**Kick-off: benchtop spin coater for 200 mm wafers**

University and pilot-line labs want to coat single 200 mm silicon wafers (0.725 mm thick, notched) with photoresist on an ordinary bench. We will build 200 machines a year.

**The work.** The operator loads one wafer, shuts the lid and drops up to 5 ml of resist onto its middle through the lid. The wafer spins for up to 60 s. We need at least 5,000 rpm, reached at 2,000 rpm/s. Nothing may touch the outer 30 mm of the wafer's back. A shift is 40 wafers, and the waste must last that long between emptyings (200 ml).

**Safety.** The machine must not spin with the lid open, and the lid must not open while anything turns. If mains, vacuum supply or controls fail at full speed, the wafer must stay held until it stops. A broken wafer must stay inside.

**Handling.** The lid opens with one hand, with 40 N at most, and stays where it is left. It must survive a 100 N pull on its handle at either end of its travel. The bowl, and whatever the wafer sits on, must come out by hand for washing in acetone and isopropanol.

**Spills.** 200 ml spilled beside the bowl must stay out of the works. So must solvent vapour.

**Place.** The bench space is 480 mm wide and 660 mm deep, under a shelf 950 mm up; the lid must open fully below it. The bench top may be drilled. Two people carry the machine, so 40 kg at most. The room is at 15 to 35 °C.

**Services on site**
- 230 V mains through a detachable IEC cord
- vacuum, at least 57 kPa below atmosphere, in 6.35 mm tube
- dry nitrogen, 15 l/min at 14 to 34 kPa, in 6.35 mm tube
- house exhaust, about 5 m³/h, in a 19 mm hose

Processes and suppliers are open.

---

**Holding a disc that wants to leave**

At speed the wafer is the first problem. I pick a motor with 6,000 rpm at the top, for some margin over 5,000. There a 53 g wafer pulls sideways with 0.053 kg × (628 rad/s)² = 21 N for each millimetre that it lies off centre. Edge grippers would hold it, but they touch the zone that must stay clean. So I hold it by vacuum on a 120 mm pad, which leaves 40 mm of the back free all round.

Six ring grooves and four radial ones, 1.5 mm wide, open about 2,050 mm². At the weakest vacuum that gives 2,050 × 0.057 = 117 N. With a friction of only 0.2 that is 23 N sideways, enough for a wafer 1.1 mm off centre. Nobody places a wafer that well by eye every time, so a loading gauge comes in the box, a hand-held polypropylene fork. Its foot is pushed against the chuck's 150 mm rim, and two posts then stop the wafer's edge. It is made to centre the wafer within 0.5 mm, which pulls with 11 N of the 23. Once the vacuum holds, the fork is drawn outward and lifted out. Its handle stands 30 mm above the bowl's rim, so the lid can't shut over it.

The chuck is 6061 aluminium, hollowed underneath. Chuck and wafer make up most of the rotor's inertia of about 0.00145 kg m². At 2,000 rpm/s (209 rad/s²) that takes 0.30 N m. A 400 W servo motor still gives 400 / 628 = 0.64 N m at 6,000 rpm, so seal drag has room.

**Getting vacuum into the shaft**

One way is a hollow-shaft motor with a rotary union at its lower end. Any resist sucked past the wafer would then run down through the motor. I bring the vacuum in above the motor instead. The spindle has a 6 mm bore from its top and a 4 mm cross hole, which opens between two PTFE lip seals. Their 22 mm track runs at π × 0.022 × 100 = 6.9 m/s, and the seals are rated for 15.

From there the air goes through a trap jar to a solenoid valve that is open without current, then to a check valve at the inlet. Lost power leaves the chuck connected, and a lost pump leaves its vacuum shut in.

The motor could stand beside the spindle with a belt. That would lower the cabinet, but it pulls the shaft sideways and sheds dust under a coating process. Motor, bellows coupling and spindle in one line put the tray floor 290 mm above the bench, and the shelf allows that. The motor ends 41 mm above the cabinet floor, so it can drop the 30 mm that its shaft needs to leave the housing.

The 440C spindle runs in a 6002 and a 6203 bearing. All the housing's seats widen toward the motor, so they are bored in one chucking and stay in line. Chuck and hub lift off the spindle together. A 3 mm cross pin drives a hardened bushing in the hub, and the spindle's end stops the hub. The sliding fit has 0.03 mm of play over 38 mm. Alone that could tip the pad's edge by 0.05 mm, so I rely on the end face to square it.

**Where the liquid goes**

The bowl is polypropylene with a 10 mm wall. At wafer height the wall is 46 mm from the wafer's edge, and the rim stands 9 mm above the wafer. The floor falls to a ring gutter with one 16 mm drain. In the middle a standpipe rises 14 mm into the hub's skirt. Nitrogen leaves through the 1 mm gap between them and keeps vapour from the bearings. A 3 mm bleed purges the closed cabinet.

The bowl must lift out, so it is neither bolted nor sealed to the deck. Its spout hangs 8 mm deep in a cup on the deck. A 20 mm stainless tube then falls at 4° through the rear wall to a separator with a screw-on jar. The jar holds 260 ml below the end of its inlet pipe.

The deck is a drip tray milled from 20 mm aluminium plate, 5 mm deep. Round the bowl it holds 0.30 l. The drain cup's lip stands 8 mm above the tray floor and the spindle housing's nose 12 mm, so a spill runs over the kerb before it reaches either. Steel would be stiffer, but this deck would weigh 21 kg where aluminium weighs 7, and the machine would pass 40 kg.

**A lid that drips in the right place**

A loose lid needs bench room and has nothing to guide it into a lock, so I hinge it. With the pin level with the pane, the open pane would drip behind the bowl. I put the pin about 50 mm above it. Opened to 90°, the pane's lower edge then hangs 135 to 142 mm behind the spindle axis, inside the 147 mm radius of the bowl's mouth.

Two torque hinges give 8 N m against a lid moment of about 4.2 N m at most, so the lid stays anywhere. Opening takes (8 + 4.2) / 0.35 = 35 N at the knob.

An 8 mm aluminium frame carries the knob, so the hand's force bypasses the glass. With the lid open, 100 N on the knob bends the frame's two rails most at the pane's screw holes: 27.5 N m over 277 mm³ is 99 MPa, against a yield of about 240. The pane is laminated toughened glass. It floats 1.5 mm either way on its hangers, so it lies on the rim by its own weight while the frame lands on an adjustable bolt. Four screws hold a polypropylene ring under it against shards. The ring ends 2 mm above the wafer, so that resist flies under it.

The same pull acts 814 mm above the bench: 81 N m, where 32 kg on feet about 0.2 m from the middle resists with some 63. So the feet have lugs that are screwed down.

A spring-locked guard lock takes a tongue at the lid's front. Its contacts, a sensor for the bowl and the emergency stop run in two channels to the drive's safe-torque-off inputs, without software. The controller board must energise lock and vent valve only while the drive reports standstill. A failed board could still do so at full speed, so both coils get their 24 V through the drive's standstill contact. That carries 2 × 0.17 = 0.34 A; its rating has to be checked, and whether it stays open when the encoder fails.

**Making 200 a year**

That is too few for moulds or castings of this size. Bowl, pane ring, chuck, hub, spindle, housing, separator and jars are turned, which suits round sealing faces. Deck, vacuum manifold and hinge post are milled, and the tray's corners have a 12 mm radius for the cutter. Chassis, covers and lid frame are laser cut, and the 2 mm stainless chassis is then bent. Motor, drive, coupling, lock, hinges, valve, sensors, supply, panel and pane are bought.

**Order of assembly**

The spindle unit is built from below: wave washer, upper bearing, upper seal, spacer, spindle, lower seal, lower bearing, circlips, coupling, motor. It goes up into the deck, which already carries post, lock and sensor; the drain follows. Meanwhile the open chassis is fitted out and wired from above. The deck is lowered on, then come separator, jars and hoses, and the last plugs through the open sides. Covers, lid, bowl, hub and chuck finish it.

**Check against the brief**

- Speed: the motor gives 6,000 rpm. To be tested: the rotor's first critical speed, and the spindle unit's mode on the deck, which I estimate at 200 Hz against 100 Hz of rotation.
- Acceleration: 0.30 N m of 0.64 before seal drag; to be tested with the seals in.
- Back of the wafer: met, 40 mm free.
- Waste: met, 260 ml.
- Lid interlock: not met until it is known that the standstill contact can carry the coils' current and stays open when the encoder fails. Then to be tested, in both channels, on every machine.
- Wafer held through a failure: not met until the same is known, as the vent valve hangs on that contact too; then to be tested, since it depends on leakage while the rotor coasts.
- Broken wafer: not met yet. A whole wafer carries 52 J at 6,000 rpm, and 0.02 J lifts the 1.25 kg pane by its 1.5 mm, twice a shard's thickness. So the ring under the pane reaches 7 mm into the bowl's mouth. That leaves 5.5 mm for the frame's own lift, and the lock's play has to be measured against it. The open dispense hole, through which the exhaust draws its air, still needs a cover that stops shards but not air, and without which nothing spins. How the drive learns that it is on, with no wire across the hinge, has to be worked out; then to be tested.
- Lid force: 35 N at nominal hinge torque. To be tested, as hinges 22% over nominal would reach 40 N. Staying put is met.
- 100 N pull: shut, the lock takes 100 × 350 / 380 = 92 N of its 500. Open, frame and post hold: the frame by the sum above, the post with 52 N m at its foot. That puts 0.8 kN on each of its two front M5 screws, and even soft A2-50 ones yield only at about 3. The open stop puts about 0.53 kN on each hinge pin, to be tested.
- Washing by hand: met. Chuck and hub are free of the spindle after 54 mm. The bowl rises 82 mm and leaves sideways, 6 mm under the open pane.
- Spill: met in the tray, 0.30 l on a levelled machine. Not met yet on the flat strip in front of it, 48 mm deep: from there liquid can reach the unsealed corner screws, or run over the eave onto panel and stop button. The strip needs a fall or a lip that leads into the tray, and the screws need seals.
- Vapour: to be tested.
- Room at 35 °C: to be tested, as the closed cabinet has no vents for the heat of motor and drive.
- Space: met with the waste jar at the back, 419 mm over the feet's lugs, 596 mm from stop button to separator, 859 mm with the lid open. To be checked with the jar in its new place: it and the separator stand out 91 mm, and 61 mm of width and 64 mm of depth are left.
- Mass: about 32 kg by adding up the parts; met, to be weighed.
- Services: the inlets take the site's tubes, hose and cord. Still open: the purge switch is rated at 15 l/min, the site's whole flow, which leaves it no margin, so one for a lower flow has to be found.

Weak spots: after an emergency stop the rotor coasts behind the locked lid instead of braking. That stays open until the risk assessment allows it; otherwise the drive must brake first and lose its torque after a delay. Taking the deck off means cutting cable ties. The trap jar hangs at the back and has to be unscrewed there. The waste jar hangs there too, which I don't accept: each shift someone would lift out 200 ml of solvent unseen, beside the mains inlet. It must come within reach from the front, with the drain's fall worked out anew. Pad runout rests on the squareness of a small spindle end and has to be measured.

To the buyer: the model that follows has neither the cover for the dispense hole nor the waste jar within reach from the front yet, and the loading fork still has to be drawn and tried on the chuck. All three hold up its release, and so do the deck's front strip and corner screws, the purge switch, the coasting after an emergency stop and the two questions about the standstill contact.

design.py (build123d, millimetres) builds the pieces and their assembly, and ends with product, the parts list, where each made piece names the folder of its shop programs. Its other words: bodies: what moves as one, the first standing still; joins: how the copies of a body hold; joints: a tree, each at 0 in the pose drawn; holds_by: the pair that keeps a setting, or hand, or load; stops: copies that meet at the end of a range; order: each copy with the way it comes from, and how far; show: about six seconds of the product at work; comes_out: pulls right out; in_place: wound, tied or threaded where it sits; yearly: how many are made in a year; spec: the ratings, loads, sizes and flows of such a product; harnesses: wires and cables with their ends, holds and runs, cut to length. Part 1 of 3:

FILE: design.py
from math import cos, radians, sin, tan

from build123d import *

WAFER_D, WAFER_T, NOTCH, NOTCH_AT = 200, 0.725, 1, 196

# Bowl; heights over the floor of the deck's tray
RIM_MID, RIM_R, RIM_Z, WALL_LEAN, FLOOR_Z = 152, 5, 119, 15, 41
GUTTER, GUTTER_R, DRAIN_Y, CROWN_Z, HEEL_R = (68, 14), 40, 67, 23, 6  # the floor falls to a gutter round its raised middle
PIPE_D, PIPE_BORE, PIPE_Z = 26, 22, 40  # standpipe inside the hub's skirt
RECESS_D, RECESS_H, RECESS_LEAD, PIPE_LEAD = 52.6, 14, 3, 4  # it is only set down over the housing's nose; cones lead it past the drive pin
DRAIN_D, SPOUT_D, MOAT_D, MOAT_H, MOAT_LEAD = 16, 20, 30, 9, 1.5  # a spout hangs in the drain socket's cup
MAGNET_AT, MAGNET_SEAT = (0, -100), (16, 3)  # tells a sensor under the deck that the bowl is in

# Chuck; depths under its pad
CHUCK_Z, CHUCK_D, CHUCK_H, CHUCK_RIM = 109, 150, 18, 2
PAD_D, PAD_H, PAD_HOLE = 120, 3, 3  # wafer chuck for a wafer 200; smaller than the wafer, to keep resist out of the vacuum
RINGS, RING_STEP, SPOKES, GROOVE_W, GROOVE_H = 6, 9, 4, 1.5, 0.5  # vacuum grooves
BOSS_D, BOSS_H, HOLLOW_D, HOLLOW_H, HOLLOW_R = 48, 28, 120, 8, 2
THREAD_D, THREAD_P, RELIEF, SEAT_H, REGISTER_D, REGISTER_H = 27, 1.5, 3, 6, 32, 20.5  # M27 x 1.5
GRUB_H = 24  # two opposed set screws lock the thread against braking

# Hub and its bushing; heights over each one's own lower end
HUB_D, HUB_L = 31.95, 77
THREAD_L, NECK_D, HUB_HOLE, SKIRT_D, SKIRT_H = 15, 24.6, 6, 28, 16
GLAND_D, GLAND_W, GLAND_H = 14, 2.7, 1.5  # for an O-ring 14 x 2
BUSH_D, BUSH_L, BUSH_BORE, PRESS, SLOT_W, SLOT_H, SLOT_R, SLOT_LEAD = 22, 38, 15, 0.02, 3.1, 7, 0.5, 1
BUSH_GLAND_D, BUSH_GLAND_W, BUSH_GLAND_Z = 17.4, 2, 32  # for an O-ring 15 x 1.5
HUB_Z = CHUCK_Z - SEAT_H - HUB_L
BUSH_Z = HUB_Z + SKIRT_H

# Spindle and housing; heights over the tray's floor
UPPER, UPPER_Z, WAVE_H = (15, 32, 9), -1.6, 1.6  # bearing 6002, clearance C3
LOWER, LOWER_Z = (17, 40, 12), -58  # bearing 6203, clearance C3
TRACK_D, SEAL_D, SEAL_W, SEAL_Z = 22, 35, 7, -5.6  # lip seals 22 x 32 x 7 above and 22 x 35 x 7 below, so that the upper one passes the lower one's seat freely
SHOULDER_D, LIP_ANGLE, CASE_LEAD, CASE_ANGLE = 20, 15, 1.2, 10  # lead-ins for the seals' lips and cases, to DIN 3760
SPACER_D, SPACER_L, SPACER_BORE, SPACER_WAIST, SPACER_LAND, SPACER_HOLE = 34.8, 22, 26, 31, 4, 5
SHAFT_CLIP, BORE_CLIP = (16.2, 1.1), (42.5, 1.85)  # grooves for DIN 471 17 and DIN 472 40
JOURNAL_D, FIT, SPINDLE_BORE, CROSS_D, PIN, PIN_HOLE, PIN_Z = 14.97, 0.005, 6, 4, (3, 20), 2.99, BUSH_Z + 4  # bearing seats k5
TAIL_D, TAIL_Z, SPINDLE_END, KEY, KEY_SEAT, KEY_Z = 14, -67, -83, (5, 12), 3, -75.5
HOUSING_D, FLAT_X, NOSE_D, NOSE_Z, MOUTH_D, BELL_Z, MOTOR_Z = 82, 35, 52, 12, 22, -64, -127
NOSE_GLAND_D, NOSE_GLAND_Z, SEAL_GROOVE = 48.2, -5, 3.15  # for an O-ring 48 x 2.5 in the deck's bore
SPIGOT_D, BOLT_CIRCLE, MOTOR_FLANGE = 50, 70, 7.5  # servo flange 60
PORT_Y, PORT_HOLE, PURGE_X, BLEED_D = 11, 4, 17.5, 3  # the bleed purges the cabinet
COUPLING, CLAMP_Y, CLAMP_IN, ACCESS_D = (40, 44), 13.5, 5, 10
SPINDLE_TOP, TRACK_Z = BUSH_Z + BUSH_L, LOWER_Z + LOWER[2]
LIP_LEAD, CASE_MOUTH = (TRACK_D - SHOULDER_D) / 2 / tan(radians(LIP_ANGLE)), 2 * CASE_LEAD * tan(radians(CASE_ANGLE))
STEP_Z = SEAL_Z - SEAL_W
PORT_Z, SPACER_Z = STEP_Z - SPACER_L / 2, STEP_Z - SPACER_L
COUPLING_Z = TAIL_Z - COUPLING[1]  # it is pushed up to the spindle's shoulder
CLAMPS_Z = (COUPLING_Z + CLAMP_IN, TAIL_Z - CLAMP_IN)

# Tapped holes: diameter, pitch, depth of thread, drill, depth of drill
M4, M4_SHORT, M5, M6, M8 = (4, 0.7, 12, 3.3, 15), (4, 0.7, 9.5, 3.3, 11.5), (5, 0.8, 15, 4.2, 18), (6, 1, 10, 5, 13), (8, 1.25, 13, 6.8, 16)
M5_FINE, M8_FINE, M12_FINE, M30_FINE = (5, 0.5, 9, 4.5, 14.5), (8, 1, 10.5, 7, 12.5), (12, 1.5, 11, 10.5, 20.5), (30, 1.5, 16.5, 28.5, 20)
G18, G14, G12 = (9.73, 0.907, 9, 8.8, 11), (13.157, 1.337, 14, 11.8, 17), (20.955, 1.814, 16, 19, 21)

# Cabinet: closed, purged, and high enough to drop the motor off the coupling
WIDTH, HEIGHT, FRONT_Y, REAR_Y, SLOPE, FEET_H = 360, 255, -210, 232, 12, 20
SHEET, BEND_R, FLANGE, FLANGE_HOLE, FLANGE_END, BEND_RELIEF = 2, 2, 24, 13, 42, 3
CLEAR, CLINCH, SINK = {3: 3.4, 4: 4.5, 5: 5.5, 6: 6.6}, {5: 6.4, 6: 8.7}, {5: 11.2, 6: 13.44}
DECK_SCREW_X, COVER_SCREW_IN = 150, 14
HALF = WIDTH / 2 - SHEET
TOE_Y = FRONT_Y - HEIGHT * tan(radians(SLOPE))
PROFILE = [(FRONT_Y + FLANGE, HEIGHT), (FRONT_Y, HEIGHT), (TOE_Y, 0), (REAR_Y, 0), (REAR_Y, HEIGHT), (REAR_Y - FLANGE, HEIGHT)]
LENGTHS = [(Vector(b) - Vector(a)).length for a, b in zip(PROFILE, PROFILE[1:])]
WALLS = [Plane((0, *a), (1, 0, 0), (0, a[1] - b[1], b[0] - a[0])) for a, b in zip(PROFILE, PROFILE[1:])]  # outer faces, z inward
FRONT, FLOOR, REAR = 1, 2, 3
COVER_SCREWS = {k: [FLANGE_END + COVER_SCREW_IN, LENGTHS[k] - FLANGE_END - COVER_SCREW_IN] for k in (FRONT, FLOOR, REAR)}
DECK_SCREWS = [(s * DECK_SCREW_X, y) for s in (-1, 1) for y in (FRONT_Y + FLANGE_HOLE, REAR_Y - FLANGE_HOLE)]

# Deck: a drip tray, screwed down on all four sides; every way through it is sealed or stands above the tray
PLATE, KERB, TRAY_W, TRAY_R, ISLAND_D, BORE_PLAY, BORE_LEAD = 15, 5, 332, 12, 86, 0.2, 0.8
EAVE, REBATE_H, EDGE_SCREWS, EDGE_SCREW_H, GLAND_AT = 4, 14, (-130, 0, 130), 5, (75, -180)  # the covers tuck under its eaves
DECK_Z = FEET_H + HEIGHT + PLATE
DECK, DECK_Y = (WIDTH + 2 * EAVE, REAR_Y - FRONT_Y + 2 * EAVE), (FRONT_Y + REAR_Y) / 2

# What the chassis carries; across and along each wall
PANEL_AT, PANEL_CUT, STOP_AT, STOP_HOLE = (-40, 110), (123, 99), (105, 110), 22.3
FEET, FOOT_LUG = [(s * 155, y) for s in (-1, 1) for y in (50, LENGTHS[FLOOR] - 25)], 42  # each foot's lug is screwed to the bench
SUPPLY_AT, SUPPLY_PITCH, BOARD_AT, STANDOFF = (-45, 400), 55, (95, 170), (4.2, 10)
DRIVE_AT, DRIVE_PITCH, RESISTOR_AT, RESISTOR_PITCH, INLET_AT, INLET_CUT = (-135, 125), 156, (-95, 170), 90, (-80, 50), (27.5, 47.5)
EARTH_AT, EARTH_STEP, FLOOR_EARTH, PANEL_EARTH, COVER_EARTH, DECK_EARTH = (-30, 90), 22, (140, 320), (-90, 95), (-30, 110), (36, 150)
BOARD, BOARD_HOLES, BOARD_HOLE = (100, 70, 1.6), (90, 60), 3.2
PLUGS = {"supply": (-32, 28), "valve": (-15, 28), "vacuum": (1, 28), "purge": (16, 28), "bowl": (31, 28),
         "lock": (-30, -28), "drive": (-8, -28), "panel": (12, -28), "stop": (30, -28)}
PINOUTS = {"supply": "VIN GND", "valve": "STILL COIL", "vacuum": "+24V LOOP -", "purge": "+24V PURGE", "bowl": "STOP1 BOWL1 STOP2 BOWL2",
           "lock": "BOWL1 STO1 BOWL2 STO2 STILL BOLT", "drive": "A B STO1 STO2 +24V STILL GND", "panel": "+24V A B GND", "stop": "+24V STOP1 +24V STOP2 -"}  # nets from pin 1 on; "-" is free; STILL is the 24 V that the drive's standstill contact lets through to the coils

# Tie mounts: wall, place of the stud, the way from stud to saddle, and the bundle's diameter. Mains keeps to the left, 24 V to the right and the front
TIE_SADDLE, TIE_FOOT, TIE_SLOT, TIE_OFFSET, TIE_POST, ON_POSTS = (6, 10, 5.5), 2, (5, 1.8), 13, 60, ("motor 1", "encoder 1", "drive 3")
MOTOR_CABLE, CONTROL_CABLE, DATA_CABLE, LOCK_CORD, BOWL_CORD, PURGE_CORD, SENSOR_CORD, EARTH_D = 6.9, 5.8, 5.2, 5.6, 3.9, 3.5, 4.2, 3  # diameters
TIES = {"earths 1": (FLOOR, (-35, 457), 90, 2 * EARTH_D), "mains 1": (FLOOR, (-111, 410), 0, 6.8), "mains 2": (FLOOR, (-111, 360), 0, 6.8), "mains 3": (FLOOR, (-90, 292), 155, 7.2),
        "brake 1": (FLOOR, (-131, 240), 180, 4.6), "motor 1": (FLOOR, (-112, 217), 220, MOTOR_CABLE), "encoder 1": (FLOOR, (-78, 217), 240, DATA_CABLE),
        "supply 1": (FLOOR, (10, 338), 270, 3.5), "supply 2": (FLOOR, (50, 250), 0, 3.5),
        "sensors 1": (REAR, (113, 75), 180, 8.4), "sensors 2": (FLOOR, (113, 405), 180, 8.4), "sensors 3": (FLOOR, (113, 275), 180, 8.4),
        "drive 1": (FLOOR, (35, 125), 270, CONTROL_CABLE), "drive 2": (FLOOR, (0, 165), 200, CONTROL_CABLE), "drive 3": (FLOOR, (-76, 248), 225, CONTROL_CABLE),
        "panel 1": (FLOOR, (80, 81), 90, DATA_CABLE), "panel 2": (FLOOR, (6, 61), 120, DATA_CABLE), "stop 1": (FRONT, (92, 200), 0, 3.8), "stop 2": (FLOOR, (138, 95), 180, 3.8),
        "lock 1": (FRONT, (52, 75), 0, LOCK_CORD), "lock 2": (FRONT, (52, 200), 0, LOCK_CORD), "lock 3": (FLOOR, (52, 55), 0, LOCK_CORD),
        "bowl 2": (FRONT, (130, 75), 0, BOWL_CORD), "bowl 3": (FRONT, (130, 200), 0, BOWL_CORD), "bowl 4": (FLOOR, (145, 122), 0, BOWL_CORD),
        "deck 1": (REAR, (DECK_EARTH[0] + TIE_OFFSET, 195), 180, EARTH_D), "cover 1": (FLOOR, (-147, 265), 180, EARTH_D), "cover 2": (FLOOR, (147, 265), 0, EARTH_D)}
DECK_TIE, DECK_TIE_TURN = (85, -130), -50  # the bowl sensor's first, under the deck; it clears the front flange as the deck goes in

# Drain; the separator from its inlet's mouth
SOCKET_D, SOCKET_T, SOCKET_NOSE, SOCKET_H, SOCKET_COLLAR, COLLAR_D, SOCKET_PITCH = 48, 5, 27.8, 23, 10, 24, 38
CUP_D, CUP_H, CUP_CONE = 22, 9, 2.5
SOCKET_GLAND_D, SOCKET_GLAND_Z, TUBE_SEAT, TUBE_IN = 24, 7, 20.2, 5  # for an O-ring 24 x 2.5 in the deck's bore
TUBE_D, TUBE_WALL, TUBE_R, TUBE_DROP, TUBE_RUN, FALL, TUBE_HOLE, TUBE_LEAD = 20, 1.5, 40, 40, 144, 4, 23, 0.8
SEPARATOR_D, SEPARATOR_Z, SEPARATOR_FLAT, SEPARATOR_PITCH, SEPARATOR_HOLE = 98, (-18, 22), 42, 38, 8.5  # wide holes in the wall: it is set to the tube's end
INLET_SEAT, INLET_GLAND = (20.4, 19), (24, 5)  # diameter and depth; a closed groove for an O-ring 20 x 2.5
DOWNPIPE_D, DOWNPIPE_BORE, DOWNPIPE_Z, EXHAUST_Y, EXHAUST_D = 24, 18, (-48, 6), 22, 16
WASTE_THREAD, WASTE_NECK, WASTE_D, WASTE_COLLAR, WASTE_H, WASTE_FLOOR = (68, 2, 13), 65, 72, (76, 20), 110, 4
TUBE_Z, TUBE_BORE = -PLATE - SOCKET_COLLAR + TUBE_IN, TUBE_D - 2 * TUBE_WALL
FALLING = Vector(0, cos(radians(FALL)), -sin(radians(FALL)))
KNEE_Y, KNEE_Z = DRAIN_Y + TUBE_R * (1 - sin(radians(FALL))), TUBE_Z - TUBE_DROP - TUBE_R * cos(radians(FALL))
SEPARATOR_AT = (0, HEIGHT + PLATE + KNEE_Z - (REAR_Y - KNEE_Y) * tan(radians(FALL)))

# Vacuum manifold; across and up from the middle of its lower edge
MANIFOLD, MANIFOLD_AT, MANIFOLD_PITCH, WINDOW = (116, 40, 64), (112, 140), 102, (90, 56)
JAR_X, JAR_Y, JAR_SPREAD, JAR_SEAT = 32, 21, 4.2, (31, 4)
JAR_D, JAR_BORE, JAR_H, JAR_FLOOR, JAR_FLANGE, JAR_IN, JAR_NECK = 28, 23, 66, 3, (36, 6), 14, 27.8  # M30 x 1.5; an O-ring 27 x 2 stays in its neck
DIP_D, DIP_BORE, DIP_L, DIP_IN, DIP_NECK = 6, 3, 40, 8, (4.3, 1.3)
TRAP_PORT_Z, GALLERY_Z, SENSOR_X, PURGE_Z, VALVE_X, VALVE_PORTS, VALVE_PITCH = 32, 45, 4, 17, -28, 12, 22
HOSE_D, HOSE_BORE, HOSE_R, HOSE_IN, SWITCH_L = 6.35, 4, 32, 2, 50  # 1/4 inch tube
VALVE_Z = GALLERY_Z - VALVE_PORTS / 2
GALLERY_Y, GALLERY_L = JAR_Y + JAR_SPREAD, MANIFOLD[0] / 2 - VALVE_X
OUTER_PORTS = [(VALVE_X, GALLERY_Z - VALVE_PORTS), (SENSOR_X, PURGE_Z)]  # vacuum, purge
INNER_PORTS = [(JAR_X, TRAP_PORT_Z, G18, JAR_Y - JAR_SPREAD), (SENSOR_X, GALLERY_Z, G14, GALLERY_Y), (VALVE_X, GALLERY_Z, None, GALLERY_Y),
               (*OUTER_PORTS[0], None, MANIFOLD[1]), (*OUTER_PORTS[1], G18, MANIFOLD[1])]  # trap, sensor, valve out, valve in, purge

# Lid: the pane hangs so far under the hinges that, opened, it drips into the bowl; shut, it lies on the rim by its own weight
LID_D, LID_T, DISPENSE_D, LID_HOLE, LID_OPEN, LID_SCREWS_Y = 314, 7, 20, 12, 90, (115, -128)
HANGER_D, HANGER_L, STEM_D, HANGER_BORE, LID_BUSH_T, FLOAT, WASHER_T = 16, 29, 8, 5.3, 1.5, 1.5, 1.2  # the pane floats either way on its hangers' stems
LID_RING, LID_RING_PITCH, LID_RING_ROOM = (286, 262, 7), 193, 17.8  # diameter, bore and height; it ends above the wafer, so that resist flies under it
ARM_T, ARM_R, ARM_RAIL, ARM_KNEE, ARM_WINDOW, KNOB_Y = 8, 5, 18, 100, (12, -105, 145), -160
HINGE_X, HINGE_Y, HINGE_W, HINGE_T, BARREL, HINGE_PITCH, HINGE_SPLIT, HINGE_SINK = 40, 190, 60, 7, 16, 36, 7.2, 12.8
POST_W, POST_T, POST_R, EAR_W, EAR_H, POST_SCREWS, BARREL_ROOM, ROOM_R = 140, 40, 1, 18, 38, (96, 24), 1, 10
STEM_L = LID_T + 2 * (LID_BUSH_T + FLOAT)
STEM_Z = RIM_Z - LID_BUSH_T - FLOAT
ARM_Z = STEM_Z + STEM_L + HANGER_L
LEAF_Z, POST_Y, ROOM_X = ARM_Z + ARM_T, (POST_T - BARREL) / 2, (EAR_W + BARREL_ROOM) / 2 + ROOM_R

# Guard lock and closing stop, at the lid's front edge; the lock leans as the tongue's path does
LOCK, LOCK_Y, LOCK_Z, LOCK_LEAN, LOCK_SCREWS = (25, 36, 100), -190, 112, 10, (-35, -80)
TONGUE, TONGUE_IN, TONGUE_SCREWS = (3, 16, 60), 22, (18, 31)
PILLAR, PILLAR_Y, PILLAR_PITCH, STRIKER, STRIKER_PITCH = (20, 40, 100), -188, 22, (40, 30, 40), 16
LOCK_FRAME = Pos(0, LOCK_Y, LOCK_Z) * Rot(LOCK_LEAN, 0, 0)
BOLTS = [p.position for p in PolarLocations(BOLT_CIRCLE / 2, 4, 45).local_locations]

UP, DOWN = (Align.CENTER, Align.CENTER, Align.MIN), (Align.CENTER, Align.CENTER, Align.MAX)
CUT = Mode.SUBTRACT


def barrel(d, z0, z1, mode=Mode.ADD, at=(0, 0)):
    """Adds or cuts a cylinder between two heights."""
    with Locations((*at, min(z0, z1))):
        Cylinder(d / 2, abs(z1 - z0), align=UP, mode=mode)


def taper(d0, d1, z0, z1, mode=Mode.ADD):
    """Adds or cuts a cone from d0 at z0 up to d1 at z1."""
    with Locations((0, 0, z0)):
        Cone(d0 / 2, d1 / 2, z1 - z0, align=UP, mode=mode)


def tapped(d, pitch, deep, core, drilled):
    """Cuts a tapped hole down from each current location."""
    barrel(d, 0, -deep, CUT)
    barrel(core, 0, -drilled, CUT)


def grid(pitch_x, pitch_y, at=(0, 0)):
    return [(at[0] + i * pitch_x / 2, at[1] + j * pitch_y / 2) for i in (-1, 1) for j in (-1, 1)]


def pair(pitch, at=(0, 0), upright=False):
    return [(at[0], at[1] + s * pitch / 2) if upright else (at[0] + s * pitch / 2, at[1]) for s in (-1, 1)]


def facing(x, y, z, way):
    return Plane((x, y, z), z_dir=way).location


def ring(bore, d, high):
    with BuildPart() as part:
        barrel(d, 0, high)
        barrel(bore, 0, high, CUT)
    return part.part


# Hole patterns that two pieces share
MOUNT_STUDS = {REAR: pair(DRIVE_PITCH, DRIVE_AT, upright=True), FLOOR: pair(RESISTOR_PITCH, RESISTOR_AT)}
EARTH_STUDS = {REAR: [(EARTH_AT[0] + k * EARTH_STEP, EARTH_AT[1]) for k in range(4)], FLOOR: [*pair(2 * FLOOR_EARTH[0], (0, FLOOR_EARTH[1])), PANEL_EARTH]}  # mains, supply, drive, deck; covers, panel
SUPPLY_SCREWS = pair(SUPPLY_PITCH, SUPPLY_AT, upright=True)
COVER_HOLES = [tuple(WALLS[wall].from_local_coords((0, y, FLANGE_HOLE)))[1:] for wall in COVER_SCREWS for y in COVER_SCREWS[wall]]
DECK_BORES = [(NOSE_D + BORE_PLAY, (0, 0)), (SOCKET_NOSE + BORE_PLAY, (0, DRAIN_Y))]
POST_FEET = grid(*POST_SCREWS, (0, HINGE_Y + POST_Y)) + pair(PILLAR_PITCH, (0, PILLAR_Y), upright=True)
POST_HOLES, ARM_HOLES = [[at for x in (-HINGE_X, HINGE_X) for at in pair(HINGE_PITCH, (x, y))] for y in (HINGE_PITCH / 2, HINGE_Y - HINGE_PITCH / 2)]
RING_SCREWS = grid(LID_RING_PITCH, LID_RING_PITCH)
LID_SCREWS, STRIKER_SCREWS = [*pair(POST_W - ARM_RAIL, (0, LID_SCREWS_Y[0])), (0, LID_SCREWS_Y[1])], pair(STRIKER_PITCH, (0, LOCK_Y), upright=True)
LOCK_HOLES, TONGUE_HOLES = [[(LOCK_FRAME * Pos(size[0] / 2, 0, z)).position for z in along] for size, along in ((PILLAR, LOCK_SCREWS), (STRIKER, TONGUE_SCREWS))]
VALVE_SCREWS, MANIFOLD_SCREWS = pair(VALVE_PITCH, (VALVE_X, VALVE_Z)), pair(MANIFOLD_PITCH, (0, MANIFOLD[2] / 2))


# Process chamber
def bowl_section():
    """The bowl's turned faces as chains of edges, x the radius and y the height: outside, hollow, and bore."""
    centre, out = Vector(RIM_MID, RIM_Z - RIM_R), Vector(cos(radians(WALL_LEAN)), -sin(radians(WALL_LEAN))) * RIM_R
    outer, inner, top = centre + out, centre - out, (RIM_MID, RIM_Z)
    heel, corner = [(p.X - (p.Y - z) * tan(radians(WALL_LEAN)), z) for p, z in ((outer, 0), (inner, FLOOR_Z))]
    foot, ceiling = (ISLAND_D / 2 + 2, 0), KERB + 1
    with BuildLine() as outside:
        FilletPolyline(foot, heel, outer, radius=HEEL_R)
        RadiusArc(outer, top, -RIM_R)
    with BuildLine() as hollow:
        RadiusArc(top, inner, -RIM_R)
        Line(inner, corner)
        FilletPolyline(corner, GUTTER, (PIPE_D / 2, CROWN_Z), radius=GUTTER_R)
        Line((PIPE_D / 2, CROWN_Z), (PIPE_D / 2, PIPE_Z))
    with BuildLine() as bore:
        Polyline(foot, (foot[0], ceiling), (RECESS_D / 2 + RECESS_LEAD, ceiling), (RECESS_D / 2, ceiling + RECESS_LEAD), (RECESS_D / 2, RECESS_H),
                 (PIPE_BORE / 2 + PIPE_LEAD, RECESS_H), (PIPE_BORE / 2, RECESS_H + 1.5 * PIPE_LEAD), (PIPE_BORE / 2, PIPE_Z))
    return outside.line, hollow.line, bore.line


def make_bowl():
    with BuildPart() as bowl:
        with BuildSketch(Plane.XZ):
            with BuildLine():
                add(bowl_section())
                Line((PIPE_D / 2, PIPE_Z), (PIPE_BORE / 2, PIPE_Z))
            make_face()
        revolve(axis=Axis.Z)
        with Locations(facing(0, DRAIN_Y, 0, (0, 0, -1))):
            CounterSinkHole(MOAT_D / 2, MOAT_D / 2 + MOAT_LEAD, MOAT_H, 90)
        barrel(SPOUT_D, 0, MOAT_H, at=(0, DRAIN_Y))
        barrel(DRAIN_D, 0, CROWN_Z, CUT, (0, DRAIN_Y))
        barrel(MAGNET_SEAT[0], 0, MAGNET_SEAT[1], CUT, MAGNET_AT)
        with Locations(facing(*MAGNET_AT, MAGNET_SEAT[1], (0, 0, -1))):
            tapped(*M8)
    return bowl.part


def make_chuck():
    with BuildPart() as chuck:
        with BuildSketch(Plane.XZ) as section:  # pad, conical skirt, hollow underside and boss
            Polygon((0, 0), (0, -BOSS_H), (BOSS_D / 2, -BOSS_H), (BOSS_D / 2, -HOLLOW_H), (HOLLOW_D / 2, -HOLLOW_H), (HOLLOW_D / 2, -CHUCK_H),
                    (CHUCK_D / 2, -CHUCK_H), (CHUCK_D / 2, CHUCK_RIM - CHUCK_H), (PAD_D / 2, -PAD_H), (PAD_D / 2, 0), align=None)
            fillet(section.vertices().filter_by_position(Axis.Y, -HOLLOW_H, -HOLLOW_H), HOLLOW_R)
        revolve(axis=Axis.Z)
        barrel(REGISTER_D, -BOSS_H, -REGISTER_H, CUT)
        barrel(THREAD_D, -REGISTER_H, -SEAT_H, CUT)
        barrel(THREAD_D + 0.5, -SEAT_H - RELIEF, -SEAT_H, CUT)
        barrel(PAD_HOLE, -SEAT_H, 0, CUT)
        with Locations(facing(0, 0, -GRUB_H, (1, 0, 0))):
            Cylinder(M4[0] / 2, BOSS_D + 1, mode=CUT)
        with BuildSketch():
            for k in range(RINGS, 0, -1):
                Circle(k * RING_STEP + GROOVE_W / 2)
                Circle(k * RING_STEP - GROOVE_W / 2, mode=CUT)
            with PolarLocations(RINGS * RING_STEP / 2, SPOKES):
                Rectangle(RINGS * RING_STEP, GROOVE_W)
        extrude(amount=-GROOVE_H, mode=CUT)
    return chuck.part


def make_hub():
    with BuildPart() as hub:
        barrel(HUB_D, 0, HUB_L - THREAD_L)
        chamfer(hub.edges().filter_by(GeomType.CIRCLE), 0.5)
        barrel(NECK_D, HUB_L - THREAD_L, HUB_L - THREAD_L + RELIEF)
        barrel(THREAD_D, HUB_L - THREAD_L + RELIEF, HUB_L)
        chamfer(hub.faces().sort_by(Axis.Z)[-1].edges(), (THREAD_D - NECK_D) / 2)
        barrel(GLAND_D + 2 * GLAND_W, HUB_L - GLAND_H, HUB_L, CUT)
        barrel(GLAND_D, HUB_L - GLAND_H, HUB_L)
        barrel(SKIRT_D, 0, SKIRT_H, CUT)
        barrel(BUSH_D, SKIRT_H, SKIRT_H + BUSH_L, CUT)
        barrel(HUB_HOLE, 0, HUB_L, CUT)
    return hub.part


def make_hub_bushing():
    with BuildPart() as bushing:
        barrel(BUSH_D + PRESS, 0, BUSH_L)
        chamfer(bushing.faces().sort_by(Axis.Z)[-1].edges(), 0.8)
        barrel(BUSH_BORE, 0, BUSH_L, CUT)
        barrel(BUSH_GLAND_D, BUSH_GLAND_Z - BUSH_GLAND_W / 2, BUSH_GLAND_Z + BUSH_GLAND_W / 2, CUT)
        with BuildSketch(Plane.YZ):  # takes the drive pin
            RectangleRounded(SLOT_W, 2 * SLOT_H, SLOT_R)
            RegularPolygon(SLOT_W / 2 + SLOT_LEAD, 4)
        extrude(amount=BUSH_D, both=True, mode=CUT)
    return bushing.part


# Spindle unit
def make_spindle():
    with BuildPart() as spindle:
        taper(SHOULDER_D, TRACK_D, TRACK_Z, TRACK_Z + LIP_LEAD)
        barrel(TRACK_D, TRACK_Z + LIP_LEAD, UPPER_Z - LIP_LEAD)
        taper(TRACK_D, SHOULDER_D, UPPER_Z - LIP_LEAD, UPPER_Z)
        barrel(UPPER[0] + FIT, UPPER_Z, NOSE_Z)
        barrel(JOURNAL_D, NOSE_Z, SPINDLE_TOP)
        chamfer(spindle.faces().sort_by(Axis.Z)[-1].edges(), 1.2)
        barrel(LOWER[0] + FIT, LOWER_Z, TRACK_Z)
        barrel(SHAFT_CLIP[0], LOWER_Z - SHAFT_CLIP[1], LOWER_Z)
        barrel(LOWER[0] + FIT, TAIL_Z, LOWER_Z - SHAFT_CLIP[1])
        barrel(TAIL_D, SPINDLE_END, TAIL_Z)
        chamfer(spindle.faces().sort_by(Axis.Z)[0].edges(), 0.5)
        barrel(SPINDLE_BORE, PORT_Z - CROSS_D, SPINDLE_TOP, CUT)
        for d, z in ((CROSS_D, PORT_Z), (PIN_HOLE, PIN_Z)):
            with Locations(facing(0, 0, z, (1, 0, 0))):
                Cylinder(d / 2, 2 * TRACK_D, mode=CUT)
        with BuildSketch(Plane.YZ.offset(KEY_SEAT - TAIL_D / 2)):
            with Locations((0, KEY_Z)):
                SlotOverall(KEY[1], KEY[0], rotation=90)
        extrude(amount=-KEY_SEAT, mode=CUT)
    return spindle.part


def make_spindle_housing():
    with BuildPart() as housing:
        barrel(HOUSING_D, MOTOR_Z, -PLATE)
        barrel(NOSE_D, -PLATE, NOSE_GLAND_Z - SEAL_GROOVE / 2)
        barrel(NOSE_GLAND_D, -PLATE, NOSE_Z)
        barrel(NOSE_D, NOSE_GLAND_Z + SEAL_GROOVE / 2, NOSE_Z)
        chamfer(housing.faces().sort_by(Axis.Z)[-1].edges(), 1)
        for d, top in ((SPIGOT_D, BELL_Z), (LOWER[1], TRACK_Z), (SEAL_D, STEP_Z), (UPPER[1], UPPER_Z + UPPER[2] + WAVE_H), (MOUTH_D, NOSE_Z)):
            barrel(d, MOTOR_Z, top, CUT)
        for d, z in ((SEAL_D, TRACK_Z), (UPPER[1], STEP_Z)):
            taper(d + CASE_MOUTH, d, z, z + CASE_LEAD, CUT)
        barrel(BORE_CLIP[0], LOWER_Z - BORE_CLIP[1], LOWER_Z, CUT)
        split(bisect_by=Plane.YZ.offset(FLAT_X), keep=Keep.BOTTOM)
        with Locations(*[facing(p.X, p.Y, z, (0, 0, way)) for p in BOLTS for z, way in ((-PLATE, 1), (MOTOR_Z, -1))]):
            tapped(*M5)
        for y, x in ((-PORT_Y, TRACK_D / 2), (PORT_Y, PURGE_X)):  # vacuum, purge
            with Locations(facing(FLAT_X, y, PORT_Z, (1, 0, 0))):
                tapped(*G18)
                Hole(PORT_HOLE / 2, FLAT_X - x)
        barrel(PORT_HOLE, PORT_Z - PORT_HOLE / 2, NOSE_Z, CUT, (PURGE_X, PORT_Y))
        with Locations(facing(PURGE_X, PORT_Y, PORT_Z, (0, 1, 0))):
            barrel(BLEED_D, 0, HOUSING_D / 2, CUT)
        with Locations(*[facing(FLAT_X, CLAMP_Y, z, (1, 0, 0)) for z in CLAMPS_Z]):  # a key reaches the coupling's screws
            Hole(ACCESS_D / 2, FLAT_X - CLAMP_Y)
    return housing.part


def make_seal_spacer():
    with BuildPart() as spacer:
        barrel(SPACER_WAIST, 0, SPACER_L)
        for z in (0, SPACER_L - SPACER_LAND):
            barrel(SPACER_D, z, z + SPACER_LAND)
        barrel(SPACER_BORE, 0, SPACER_L, CUT)
        with Locations(facing(0, 0, SPACER_L / 2, (1, 0, 0))):
            Cylinder(SPACER_HOLE / 2, SPACER_D, mode=CUT)
    return spacer.part


# Drain and vacuum line
def make_drain_socket():
    with BuildPart() as socket:
        barrel(COLLAR_D, -SOCKET_COLLAR, 0)
        barrel(SOCKET_NOSE, 0, SOCKET_GLAND_Z - SEAL_GROOVE / 2)
        barrel(SOCKET_D, -SOCKET_T, 0)
        barrel(SOCKET_GLAND_D, 0, SOCKET_H)
        barrel(SOCKET_NOSE, SOCKET_GLAND_Z + SEAL_GROOVE / 2, SOCKET_H)
        chamfer(socket.faces().sort_by(Axis.Z)[-1].edges(), 0.8)
        barrel(TUBE_BORE, -SOCKET_COLLAR, SOCKET_H, CUT)
        barrel(CUP_D, SOCKET_H - CUP_H, SOCKET_H, CUT)
        taper(TUBE_BORE, CUP_D, SOCKET_H - CUP_H - CUP_CONE, SOCKET_H - CUP_H, CUT)
        barrel(TUBE_SEAT, -SOCKET_COLLAR, TUBE_IN - SOCKET_COLLAR, CUT)
        with Locations(*pair(SOCKET_PITCH)):
            Hole(CLEAR[4] / 2)
    return socket.part


def pipe(d, bore, points, radius):
    with BuildPart() as tube:
        with BuildLine() as path:
            FilletPolyline(*points, radius=radius)
        with BuildSketch(Plane(points[0], z_dir=Vector(points[1]) - Vector(points[0]))):
            Circle(d / 2)
            Circle(bore / 2, mode=CUT)
        sweep(path=path.wire())
    return tube.part


def make_drain_tube():
    reach = TUBE_R * tan(radians(90 - FALL) / 2)
    knee = Vector(0, 0, -TUBE_DROP - reach)
    with BuildPart() as tube:
        add(pipe(TUBE_D, TUBE_BORE, [(0, 0, 0), knee, knee + FALLING * (reach + TUBE_RUN)], TUBE_R))
        chamfer([end.outer_wire().edge() for end in tube.faces().filter_by(GeomType.PLANE)], TUBE_LEAD)
    return tube.part


def make_separator():
    """Liquid and air go down its pipe into the waste jar; the air slows there, turns, and leaves by the exhaust port."""
    (low, high), (d, pitch, long) = SEPARATOR_Z, WASTE_THREAD
    with BuildPart() as separator:
        barrel(SEPARATOR_D, low, high)
        split(bisect_by=Plane.XZ.offset(SEPARATOR_FLAT), keep=Keep.BOTTOM)
        barrel(WASTE_NECK, low - RELIEF, low)
        barrel(d, low - long, low - RELIEF)
        chamfer(separator.faces().sort_by(Axis.Z)[0].edges(), (d - WASTE_NECK) / 2)
        barrel(DOWNPIPE_D, DOWNPIPE_Z[0], low)
        barrel(DOWNPIPE_BORE, *DOWNPIPE_Z, CUT)
        with Locations((0, EXHAUST_Y, high)):
            tapped(*G12)
            Hole(EXHAUST_D / 2)
        with Locations(facing(0, -SEPARATOR_FLAT, 0, -FALLING)):
            Hole(TUBE_BORE / 2, SEPARATOR_FLAT)
            Hole(INLET_SEAT[0] / 2, INLET_SEAT[1])
            barrel(INLET_GLAND[0], -INLET_GLAND[1], -INLET_GLAND[1] - SEAL_GROOVE, CUT)
        with Locations(*[facing(x, -SEPARATOR_FLAT, z, (0, -1, 0)) for x, z in pair(SEPARATOR_PITCH)]):
            tapped(*M5)
    return separator.part


def make_waste_jar():
    d, pitch, long = WASTE_THREAD
    with BuildPart() as jar:
        barrel(WASTE_D, -WASTE_H, 0)
        barrel(WASTE_COLLAR[0], -WASTE_COLLAR[1], 0)
        barrel(d - pitch, WASTE_FLOOR - WASTE_H, 0, CUT)
        barrel(d, -long, 0, CUT)
        barrel(d + 0.5, -long - RELIEF, -long, CUT)
    return jar.part


def make_manifold():
    inward, outward = (0, -1, 0), (0, 1, 0)
    with BuildPart() as manifold:
        Box(*MANIFOLD, align=(Align.CENTER, Align.MIN, Align.MIN))
        with Locations(facing(JAR_X, JAR_Y, 0, (0, 0, -1))):
            tapped(*M30_FINE)
            CounterSinkHole(JAR_SEAT[0] / 2, JAR_SEAT[0] / 2 + BORE_LEAD / 2, JAR_SEAT[1], 60)
        with Locations(facing(JAR_X, JAR_Y - JAR_SPREAD, M30_FINE[4], (0, 0, -1))):  # dip tube
            tapped(*M5_FINE)
        barrel(PORT_HOLE, 0, GALLERY_Z, CUT, (JAR_X, GALLERY_Y))
        with Locations(facing(MANIFOLD[0] / 2, GALLERY_Y, GALLERY_Z, (1, 0, 0))):
            tapped(*G18[:4], GALLERY_L)
        for x, z, thread, deep in INNER_PORTS:
            with Locations(facing(x, 0, z, inward)):
                Hole(PORT_HOLE / 2, deep)
                if thread:
                    tapped(*thread)
        with Locations(*[facing(x, MANIFOLD[1], z, outward) for x, z in OUTER_PORTS]):
            tapped(*G18)
        for thread, places in ((M4, VALVE_SCREWS), (M5, MANIFOLD_SCREWS)):
            with Locations(*[facing(x, 0, z, inward) for x, z in places]):
                tapped(*thread)
    return manifold.part


def make_trap_jar():
    with BuildPart() as jar:
        barrel(JAR_D, -JAR_H, 0)
        barrel(JAR_FLANGE[0], -JAR_FLANGE[1], 0)
        barrel(JAR_NECK, 0, RELIEF)
        barrel(M30_FINE[0], RELIEF, JAR_IN)
        chamfer(jar.faces().sort_by(Axis.Z)[-1].edges(), (M30_FINE[0] - JAR_NECK) / 2)
        barrel(JAR_BORE, JAR_FLOOR - JAR_H, JAR_IN, CUT)
    return jar.part


def make_dip_tube():
    with BuildPart() as tube:
        barrel(DIP_D, DIP_IN - DIP_L, 0)
        barrel(DIP_NECK[0], 0, DIP_NECK[1])
        barrel(M5_FINE[0], DIP_NECK[1], DIP_IN)
        chamfer(tube.faces().sort_by(Axis.Z)[-1].edges(), 0.3)
        Hole(DIP_BORE / 2)
    return tube.part


# Cabinet
def wall_openings(wall):
    """The holes and windows of one wall of the chassis."""
    manifold = [(MANIFOLD_AT[0] + x, MANIFOLD_AT[1] + z) for x, z in MANIFOLD_SCREWS]
    holes = {FRONT: [(STOP_HOLE, [STOP_AT])],
             FLOOR: [(M4[0], MOUNT_STUDS[FLOOR] + EARTH_STUDS[FLOOR]), (CLINCH[6], FEET), (CLEAR[3], SUPPLY_SCREWS), (STANDOFF[0], grid(*BOARD_HOLES, BOARD_AT))],
             REAR: [(M4[0], MOUNT_STUDS[REAR] + EARTH_STUDS[REAR]), (TUBE_HOLE, [SEPARATOR_AT]), (SEPARATOR_HOLE, pair(SEPARATOR_PITCH, SEPARATOR_AT)), (CLEAR[5], manifold)],
             0: [(CLINCH[5], pair(2 * DECK_SCREW_X, (0, FLANGE - FLANGE_HOLE)))], 4: [(CLINCH[5], pair(2 * DECK_SCREW_X, (0, FLANGE_HOLE)))]}
    windows = {FRONT: [(PANEL_CUT, PANEL_AT)], REAR: [(INLET_CUT, INLET_AT), (WINDOW, (MANIFOLD_AT[0], MANIFOLD_AT[1] + MANIFOLD[2] / 2))]}
    with BuildSketch(mode=Mode.PRIVATE) as openings:
        for d, places in holes[wall] + [(M4[0], [at]) for on, at, *_ in TIES.values() if on == wall]:
            with Locations(*places):
                Circle(d / 2)
        for size, at in windows.get(wall, []):
            with Locations(at):
                RectangleRounded(*size, 0.5)
    return openings.sketch


def bend_reliefs(wall):
    """Slots at both ends of a wall's right-hand flange."""
    with BuildSketch(mode=Mode.PRIVATE) as reliefs:
        with Locations(*pair(LENGTHS[wall] - 2 * FLANGE_END + BEND_RELIEF, (HALF, LENGTHS[wall] / 2), upright=True)):
            SlotCenterToCenter(2 * (BEND_R + SHEET), BEND_RELIEF)
    return reliefs.sketch


def sheet_section(points):
    """The section of a bent sheet whose outer face follows the points."""
    with BuildSketch(mode=Mode.PRIVATE) as section:
        with BuildLine():
            FilletPolyline(*points, radius=BEND_R + SHEET)
            offset(amount=SHEET, side=Side.LEFT)
        make_face()
    return section.sketch


def make_chassis():
    with BuildPart() as chassis:
        with BuildSketch(Plane.YZ):
            add(sheet_section(PROFILE))
        extrude(amount=HALF)
        for wall in COVER_SCREWS:  # side flanges
            plane, long = WALLS[wall], LENGTHS[wall] - 2 * FLANGE_END
            with Locations(plane.location * Pos(HALF, LENGTHS[wall] / 2)):
                Box(2 * (BEND_R + SHEET), long, 2 * SHEET, mode=CUT)
            with BuildSketch(Plane(plane.from_local_coords((0, FLANGE_END, 0)), plane.x_dir, -plane.y_dir)):
                add(sheet_section([(HALF - FLANGE, 0), (HALF, 0), (HALF, FLANGE)]))
            extrude(amount=-long)
            with BuildSketch(plane):
                add(bend_reliefs(wall))
            extrude(amount=SHEET, mode=CUT)
        with Locations(*[facing(HALF, y, z, (1, 0, 0)) for y, z in COVER_HOLES]):
            Hole(CLINCH[5] / 2, SHEET)
        mirror(about=Plane.YZ)
        for wall, plane in enumerate(WALLS):
            with BuildSketch(plane):
                add(wall_openings(wall))
            extrude(amount=SHEET, mode=CUT)
    return chassis.part


def make_side_cover():
    tuck = REBATE_H - 0.5
    with BuildPart() as cover:
        with BuildSketch() as flat:
            Polygon((FRONT_Y + tuck * tan(radians(SLOPE)), HEIGHT + tuck), *PROFILE[2:4], (REAR_Y, HEIGHT + tuck), align=None)
            fillet(flat.vertices(), BEND_R + SHEET)
            with Locations(*COVER_HOLES, *[(y, HEIGHT + EDGE_SCREW_H) for y in EDGE_SCREWS]):
                Circle(CLEAR[6] / 2, mode=CUT)
            with Locations(COVER_EARTH):
                Circle(M4[0] / 2, mode=CUT)
        extrude(amount=SHEET)
    return cover.part


def make_deck():
    def under(*places):
        return Locations(*[facing(x, y, -PLATE, (0, 0, -1)) for x, y in places])

    with BuildPart() as deck:
        with BuildSketch(Plane.XY.offset(-PLATE)), Locations((0, DECK_Y)):
            RectangleRounded(*DECK, EAVE)
        extrude(amount=PLATE + KERB)
        with BuildSketch(Plane.XY.offset(-PLATE)), Locations(*pair(2 * HALF + DECK[0] - WIDTH, (0, DECK_Y))):
            Rectangle(DECK[0] - WIDTH, DECK[1])
        extrude(amount=REBATE_H, mode=CUT)
        with BuildSketch():
            RectangleRounded(TRAY_W, TRAY_W, TRAY_R)
            Circle(ISLAND_D / 2, mode=CUT)
        extrude(amount=KERB, mode=CUT)
        for d, at in DECK_BORES:
            with under(at):
                CounterSinkHole(d / 2, d / 2 + BORE_LEAD, counter_sink_angle=60)
        with under(*DECK_SCREWS):
            Hole(CLEAR[6] / 2)
        for places in (under(*POST_FEET), Locations(*[(p.X, p.Y, KERB) for p in BOLTS])):
            with places:
                CounterSinkHole(CLEAR[5] / 2, SINK[5] / 2, counter_sink_angle=90)
        with under(*pair(SOCKET_PITCH, (0, DRAIN_Y)), DECK_EARTH, DECK_TIE):
            tapped(*M4_SHORT)
        with under(MAGNET_AT):
            tapped(*M8_FINE)
        with Locations((*GLAND_AT, KERB)):
            tapped(*M12_FINE)
        with Locations(*[facing(s * HALF, y, EDGE_SCREW_H - PLATE, (s, 0, 0)) for s in (-1, 1) for y in EDGE_SCREWS]):
            tapped(*M5)
    return deck.part


# Lid
def make_lid_arm():
    """A frame from the hinges to the striker, so that the hand's force doesn't pass through the glass."""
    outline = [(STRIKER[0] / 2, LOCK_Y - STRIKER[1] / 2), (POST_W / 2, ARM_KNEE), (POST_W / 2, HINGE_Y - BARREL / 2 - BARREL_ROOM)]
    window = [ARM_WINDOW[:2], (POST_W / 2 - ARM_RAIL, ARM_KNEE), (POST_W / 2 - ARM_RAIL, ARM_WINDOW[2])]
    with BuildPart() as arm:
        with BuildSketch() as flat:
            for half, mode in ((outline, Mode.ADD), (window, CUT)):
                Polygon(*half, *[(-x, y) for x, y in reversed(half)], align=None, mode=mode)
            fillet(flat.vertices(), ARM_R)
        extrude(amount=ARM_T)
        for d, places in ((M5[0], LID_SCREWS), (M6[0], ARM_HOLES), (CLEAR[5], [*STRIKER_SCREWS, (0, KNOB_Y)])):
            with Locations(*places):
                Hole(d / 2)
    return arm.part


def make_lid_hanger():
    with BuildPart() as hanger:
        barrel(STEM_D, 0, STEM_L)
        barrel(HANGER_D, STEM_L, STEM_L + HANGER_L)
        Hole(HANGER_BORE / 2)
    return hanger.part


def make_lid_ring():
    """Under the pane: it reaches into the bowl's mouth, and keeps shards from the gap if the pane lifts."""
    d, bore, high = LID_RING
    with BuildPart() as guard:
        barrel(d, -high, 0)
        barrel(bore, -high, 0, CUT)
        for hole, places in ((M5[0], RING_SCREWS), (LID_RING_ROOM, LID_SCREWS)):  # the wide ones clear the hangers' bushes
            with Locations(*places):
                Hole(hole / 2)
    return guard.part


def make_striker():
    """Under the arm's nose: it lands on the rest bolt, and carries the lock's tongue."""
    with BuildPart() as striker:
        with BuildSketch(Plane.XZ.offset(-LOCK_Y)), Locations((0, ARM_Z - STRIKER[2] / 2)):
            RectangleRounded(STRIKER[0], STRIKER[2], POST_R)
        extrude(amount=STRIKER[1] / 2, both=True)
        with Locations(*[(x, y, ARM_Z) for x, y in STRIKER_SCREWS]):
            tapped(*M5)
        with Locations(*[facing(*p, (1, 0, 0)) for p in TONGUE_HOLES]):
            tapped(*M4_SHORT)
    return striker.part


def make_lock_pillar():
    with BuildPart() as pillar:
        with BuildSketch(Plane.XZ.offset(-PILLAR_Y)), Locations((0, KERB + PILLAR[2] / 2)):
            RectangleRounded(PILLAR[0], PILLAR[2], POST_R)
        extrude(amount=PILLAR[1] / 2, both=True)
        with Locations(Pos(0, LOCK_Y, KERB + PILLAR[2]), *[facing(x, y, KERB, (0, 0, -1)) for x, y in POST_FEET[4:]]):
            tapped(*M5)
        with Locations(*[facing(*p, (1, 0, 0)) for p in LOCK_HOLES]):
            tapped(*M4)
    return pillar.part


def make_hinge_post():
    with BuildPart() as post:
        with BuildSketch(Plane.XY.offset(KERB)), Locations((0, POST_Y)):
            RectangleRounded(POST_W, POST_T, POST_R)
        extrude(amount=LEAF_Z - KERB)
        with Locations((0, POST_Y, LEAF_Z)):  # the ear, whose front face stops the open lid
            Box(EAR_W, POST_T, EAR_H, align=UP)
        with BuildSketch(Plane.XY.offset(LEAF_Z)), Locations(*pair(2 * ROOM_X + HINGE_W, (0, BARREL / 2 - ROOM_R))):  # clears the hinges' barrels
            SlotCenterToCenter(HINGE_W, 2 * ROOM_R)
        extrude(amount=-BARREL_ROOM, mode=CUT)
        with Locations(*[(x, y, LEAF_Z) for x, y in POST_HOLES]):
            tapped(*M6)
        with Locations(*[facing(x, y, KERB, (0, 0, -1)) for x, y in grid(*POST_SCREWS, (0, POST_Y))]):
            tapped(*M5)
    return post.part


def make_controller_board():
    with BuildPart() as board:
        Box(*BOARD, align=UP)
        with Locations(*grid(*BOARD_HOLES)):
            Hole(BOARD_HOLE / 2)
    return board.part


# Bought parts, at their makers' sizes
MOUNT_T, LUG_T, THICK_WASHER, REST_HEAD, CLAMP_SCREW_X, LOCK_CABLE, SENSOR_IN = 3, 0.75, 2, 3.5, 7, (0, -58), 8.5

PANEL_SLOTS = [Pos(x, y, -20) * Rot(0, 0, 0 if x > 0 else 180) for x, y in grid(PANEL_CUT[0] - 1, 60)]

# Where their wires go on, in each unit's own coordinates
MOTOR_SOCKETS, VALVE_SOCKET, SENSOR_L, SWITCH_LEAD, REED_L, LOCK_BOSS = [(0, -39, z) for z in (-54, -76)], (0, -22, 40), 52, (0, -9.5, 35), 40, 8
DRIVE_D, ENCODER_SOCKET, RESISTOR_LEADS = 170, (10, 45, 176), (-28, 15, 7)
DRIVE_SOCKETS = {"mains": ((-9, -55), (15.4, 15.8, 8)), "brake": ((-9, -28), (15.4, 10.6, 8)), "motor": ((-9, 0), (15.4, 20.8, 8)), "control": ((10, 0), (11.4, 31.8, 6))}  # place and size; power left, signals right
PANEL_SOCKET, PANEL_TAB, STOP_TERMINAL, STOP_PITCH, TAB_Z, LUG_BARREL, CABLE_GLAND_H = (0, -49, -21), (-50, -44, -21), (19, -39), 10, -28, (0, -17, 2), 22


def block(size, at, align=UP, mode=Mode.ADD):
    with Locations(at):
        Box(*size, align=align, mode=mode)


def hexagon(flats, z0, z1, mode=Mode.ADD):
    with BuildPart(mode=Mode.PRIVATE) as prism:
        with BuildSketch(Plane.XY.offset(z0)):
            RegularPolygon(flats / 2, 6, major_radius=False)
        extrude(amount=z1 - z0)
    add(prism.part, mode=mode)


def turned(*points):
    with BuildPart() as part:
        with BuildSketch(Plane.XZ):
            Polygon(*points, align=None)
        revolve(axis=Axis.Z)
    return part.part


def make_wafer():
    with BuildPart() as wafer:
        with BuildSketch():
            Circle(WAFER_D / 2)
            with PolarLocations(WAFER_D / 2, 1, NOTCH_AT):
                RegularPolygon(NOTCH, 4, mode=CUT)
        extrude(amount=WAFER_T)
    return wafer.part


def make_lid():
    with BuildPart() as lid:
        barrel(LID_D, 0, LID_T)
        Hole(DISPENSE_D / 2)
        with Locations(*LID_SCREWS, *RING_SCREWS):
            Hole(LID_HOLE / 2)
    return lid.part


def make_lid_bush():
    with BuildPart() as bush:
        barrel(17, -LID_BUSH_T, 0)
        barrel(LID_HOLE - 0.2, 0, 3)
        Hole((STEM_D + 0.3) / 2)
    return bush.part


def make_guard_lock():
    """Its back lies on x = 0 and its mouth on z = 0."""
    slot_x = (STRIKER[0] - PILLAR[0] + TONGUE[0]) / 2
    with BuildPart() as lock:
        Box(*LOCK, align=(Align.MIN, Align.CENTER, Align.MAX))
        fillet(lock.edges().filter_by(Axis.X), 2)
        block((TONGUE[0] + 1.5, TONGUE[1] + 2, TONGUE_IN + 3), (slot_x, 0, 0), DOWN, CUT)  # a spring shoots a bolt through the tongue's eye; the bolt is left out
        with Locations(*[facing(LOCK[0], 0, z, (1, 0, 0)) for z in LOCK_SCREWS]):
            Hole(CLEAR[4] / 2)
        with Locations(facing(LOCK[0], *LOCK_CABLE, (1, 0, 0))):
            barrel(10, 0, LOCK_BOSS)
    return lock.part


def make_lock_tongue():
    with BuildPart() as tongue:
        block(TONGUE, (TONGUE[0] / 2, 0, -TONGUE_IN))
        chamfer(tongue.edges().filter_by(Axis.X).group_by(Axis.Z)[0], 2)
        block((TONGUE[0], 8, 10), (TONGUE[0] / 2, 0, 5 - TONGUE_IN), mode=CUT)
        with Locations(*[facing(0, 0, z, (1, 0, 0)) for z in TONGUE_SCREWS]):
            Hole(CLEAR[4] / 2)
    return tongue.part


def make_grub(d, long):
    with BuildPart() as grub:
        barrel(d, 0, -long)
        hexagon(d / 2, -d / 2, 0, CUT)
    return grub.part


def make_magnet():
    with BuildPart() as magnet:
        barrel(M8[0], 0, -10)
        barrel(13, 0, 2.5)
        hexagon(4, 0, 2.5, CUT)
    return magnet.part


def make_screw(name):
    kind, size = name.split(" M")
    d, long = map(int, size.split("x"))
    with BuildPart() as screw:
        barrel(d, 0, -long)
        if kind == "ISO4762":
            barrel(1.5 * d + 1, 0, d)
        elif kind == "ISO7380":
            barrel(1.9 * d, 0, 0.55 * d)
            fillet(screw.faces().sort_by(Axis.Z)[-1].edges(), 0.45 * d)
        else:
            Cone(d / 2, SINK[d] / 2, (SINK[d] - d) / 2, align=DOWN)
        top = screw.part.bounding_box().max.Z
        hexagon(d - 1 if kind == "ISO4762" else 0.6 * d, top - 0.4 * d, top, CUT)
    return screw.part


def make_rest_bolt():
    with BuildPart() as bolt:
        barrel(M5[0], -20, 0)
        hexagon(8, 0, REST_HEAD)
    return bolt.part


def make_nut(d, flats, high, flange=0):
    with BuildPart() as nut:
        hexagon(flats, 0, high)
        if flange:
            barrel(flange, 0, 0.8)
        barrel(d, 0, high, CUT)
    return nut.part


def make_clinch_nut(d, body, high):
    return turned((d / 2, -0.9), (CLINCH[d] / 2, -0.9), (CLINCH[d] / 2, 0), (body / 2, 0), (body / 2, high), (d / 2, high))


def make_o_ring(bore, cord):
    return Torus((bore + cord) / 2, cord / 2)


def make_bearing(bore, d, wide):
    """Inner and outer ring."""
    race, ball = bore + 0.32 * (d - bore), 1.5
    balls, groove = [Pos(0, 0, wide / 2) * Torus(race / 2, ball + play) for play in (0, 0.1)]
    return ring(bore, race, wide) + balls, ring(race + 0.2, d, wide) - groove


def make_lip_seal(d):
    r, outer = TRACK_D / 2, (d + 0.15) / 2  # the case is sold oversize
    return turned((r + 2, 0), (outer, 0), (outer, SEAL_W), (outer - 1.5, SEAL_W), (outer - 1.5, 2), (r + 2.5, 2), (r + 1, 4), (r + 1, 6), (r, 6), (r, 3.8), (r + 2, 1))


def make_wave_washer():
    crest = (WAVE_H - 0.4) / 2
    rims = [Edge.make_spline([(r * cos(radians(a)), r * sin(radians(a)), crest + crest * cos(radians(3 * a))) for a in range(0, 360, 10)], periodic=True) for r in (13.2, 15.8)]
    return extrude(Face.make_surface_from_curves(*rims), amount=0.4, dir=(0, 0, 1))


def make_circlip(bore, d, thick, gap):
    with BuildPart() as clip:
        add(ring(bore, d, thick))
        Box(gap, d, thick, align=(Align.CENTER, Align.MAX, Align.MIN), mode=CUT)
    return clip.part


def make_key():
    return extrude(SlotOverall(KEY[1], KEY[0]), KEY[0])


def make_coupling():
    d, long = COUPLING
    with BuildPart() as coupling:
        barrel(d, 0, long)
        for z in range(14, 31, 4):  # the bellows' valleys
            with Locations((0, 0, z - 0.9)):
                add(ring(26, d, 1.8), mode=CUT)
        barrel(TAIL_D, 0, long, CUT)
        barrel(24, 14, long - 14, CUT)
        block((9.3, KEY[0], long), (-9.3 / 2, 0, 0), mode=CUT)
        for z in CLAMPS_Z:
            block((1, d / 2, 2 * CLAMP_IN), (0, d / 4, z - COUPLING_Z - CLAMP_IN), mode=CUT)
            with Locations(facing(8, CLAMP_Y, z - COUPLING_Z, (1, 0, 0))):
                barrel(6.4, 0, d, CUT)
                barrel(6, 0, 4)
    return coupling.part
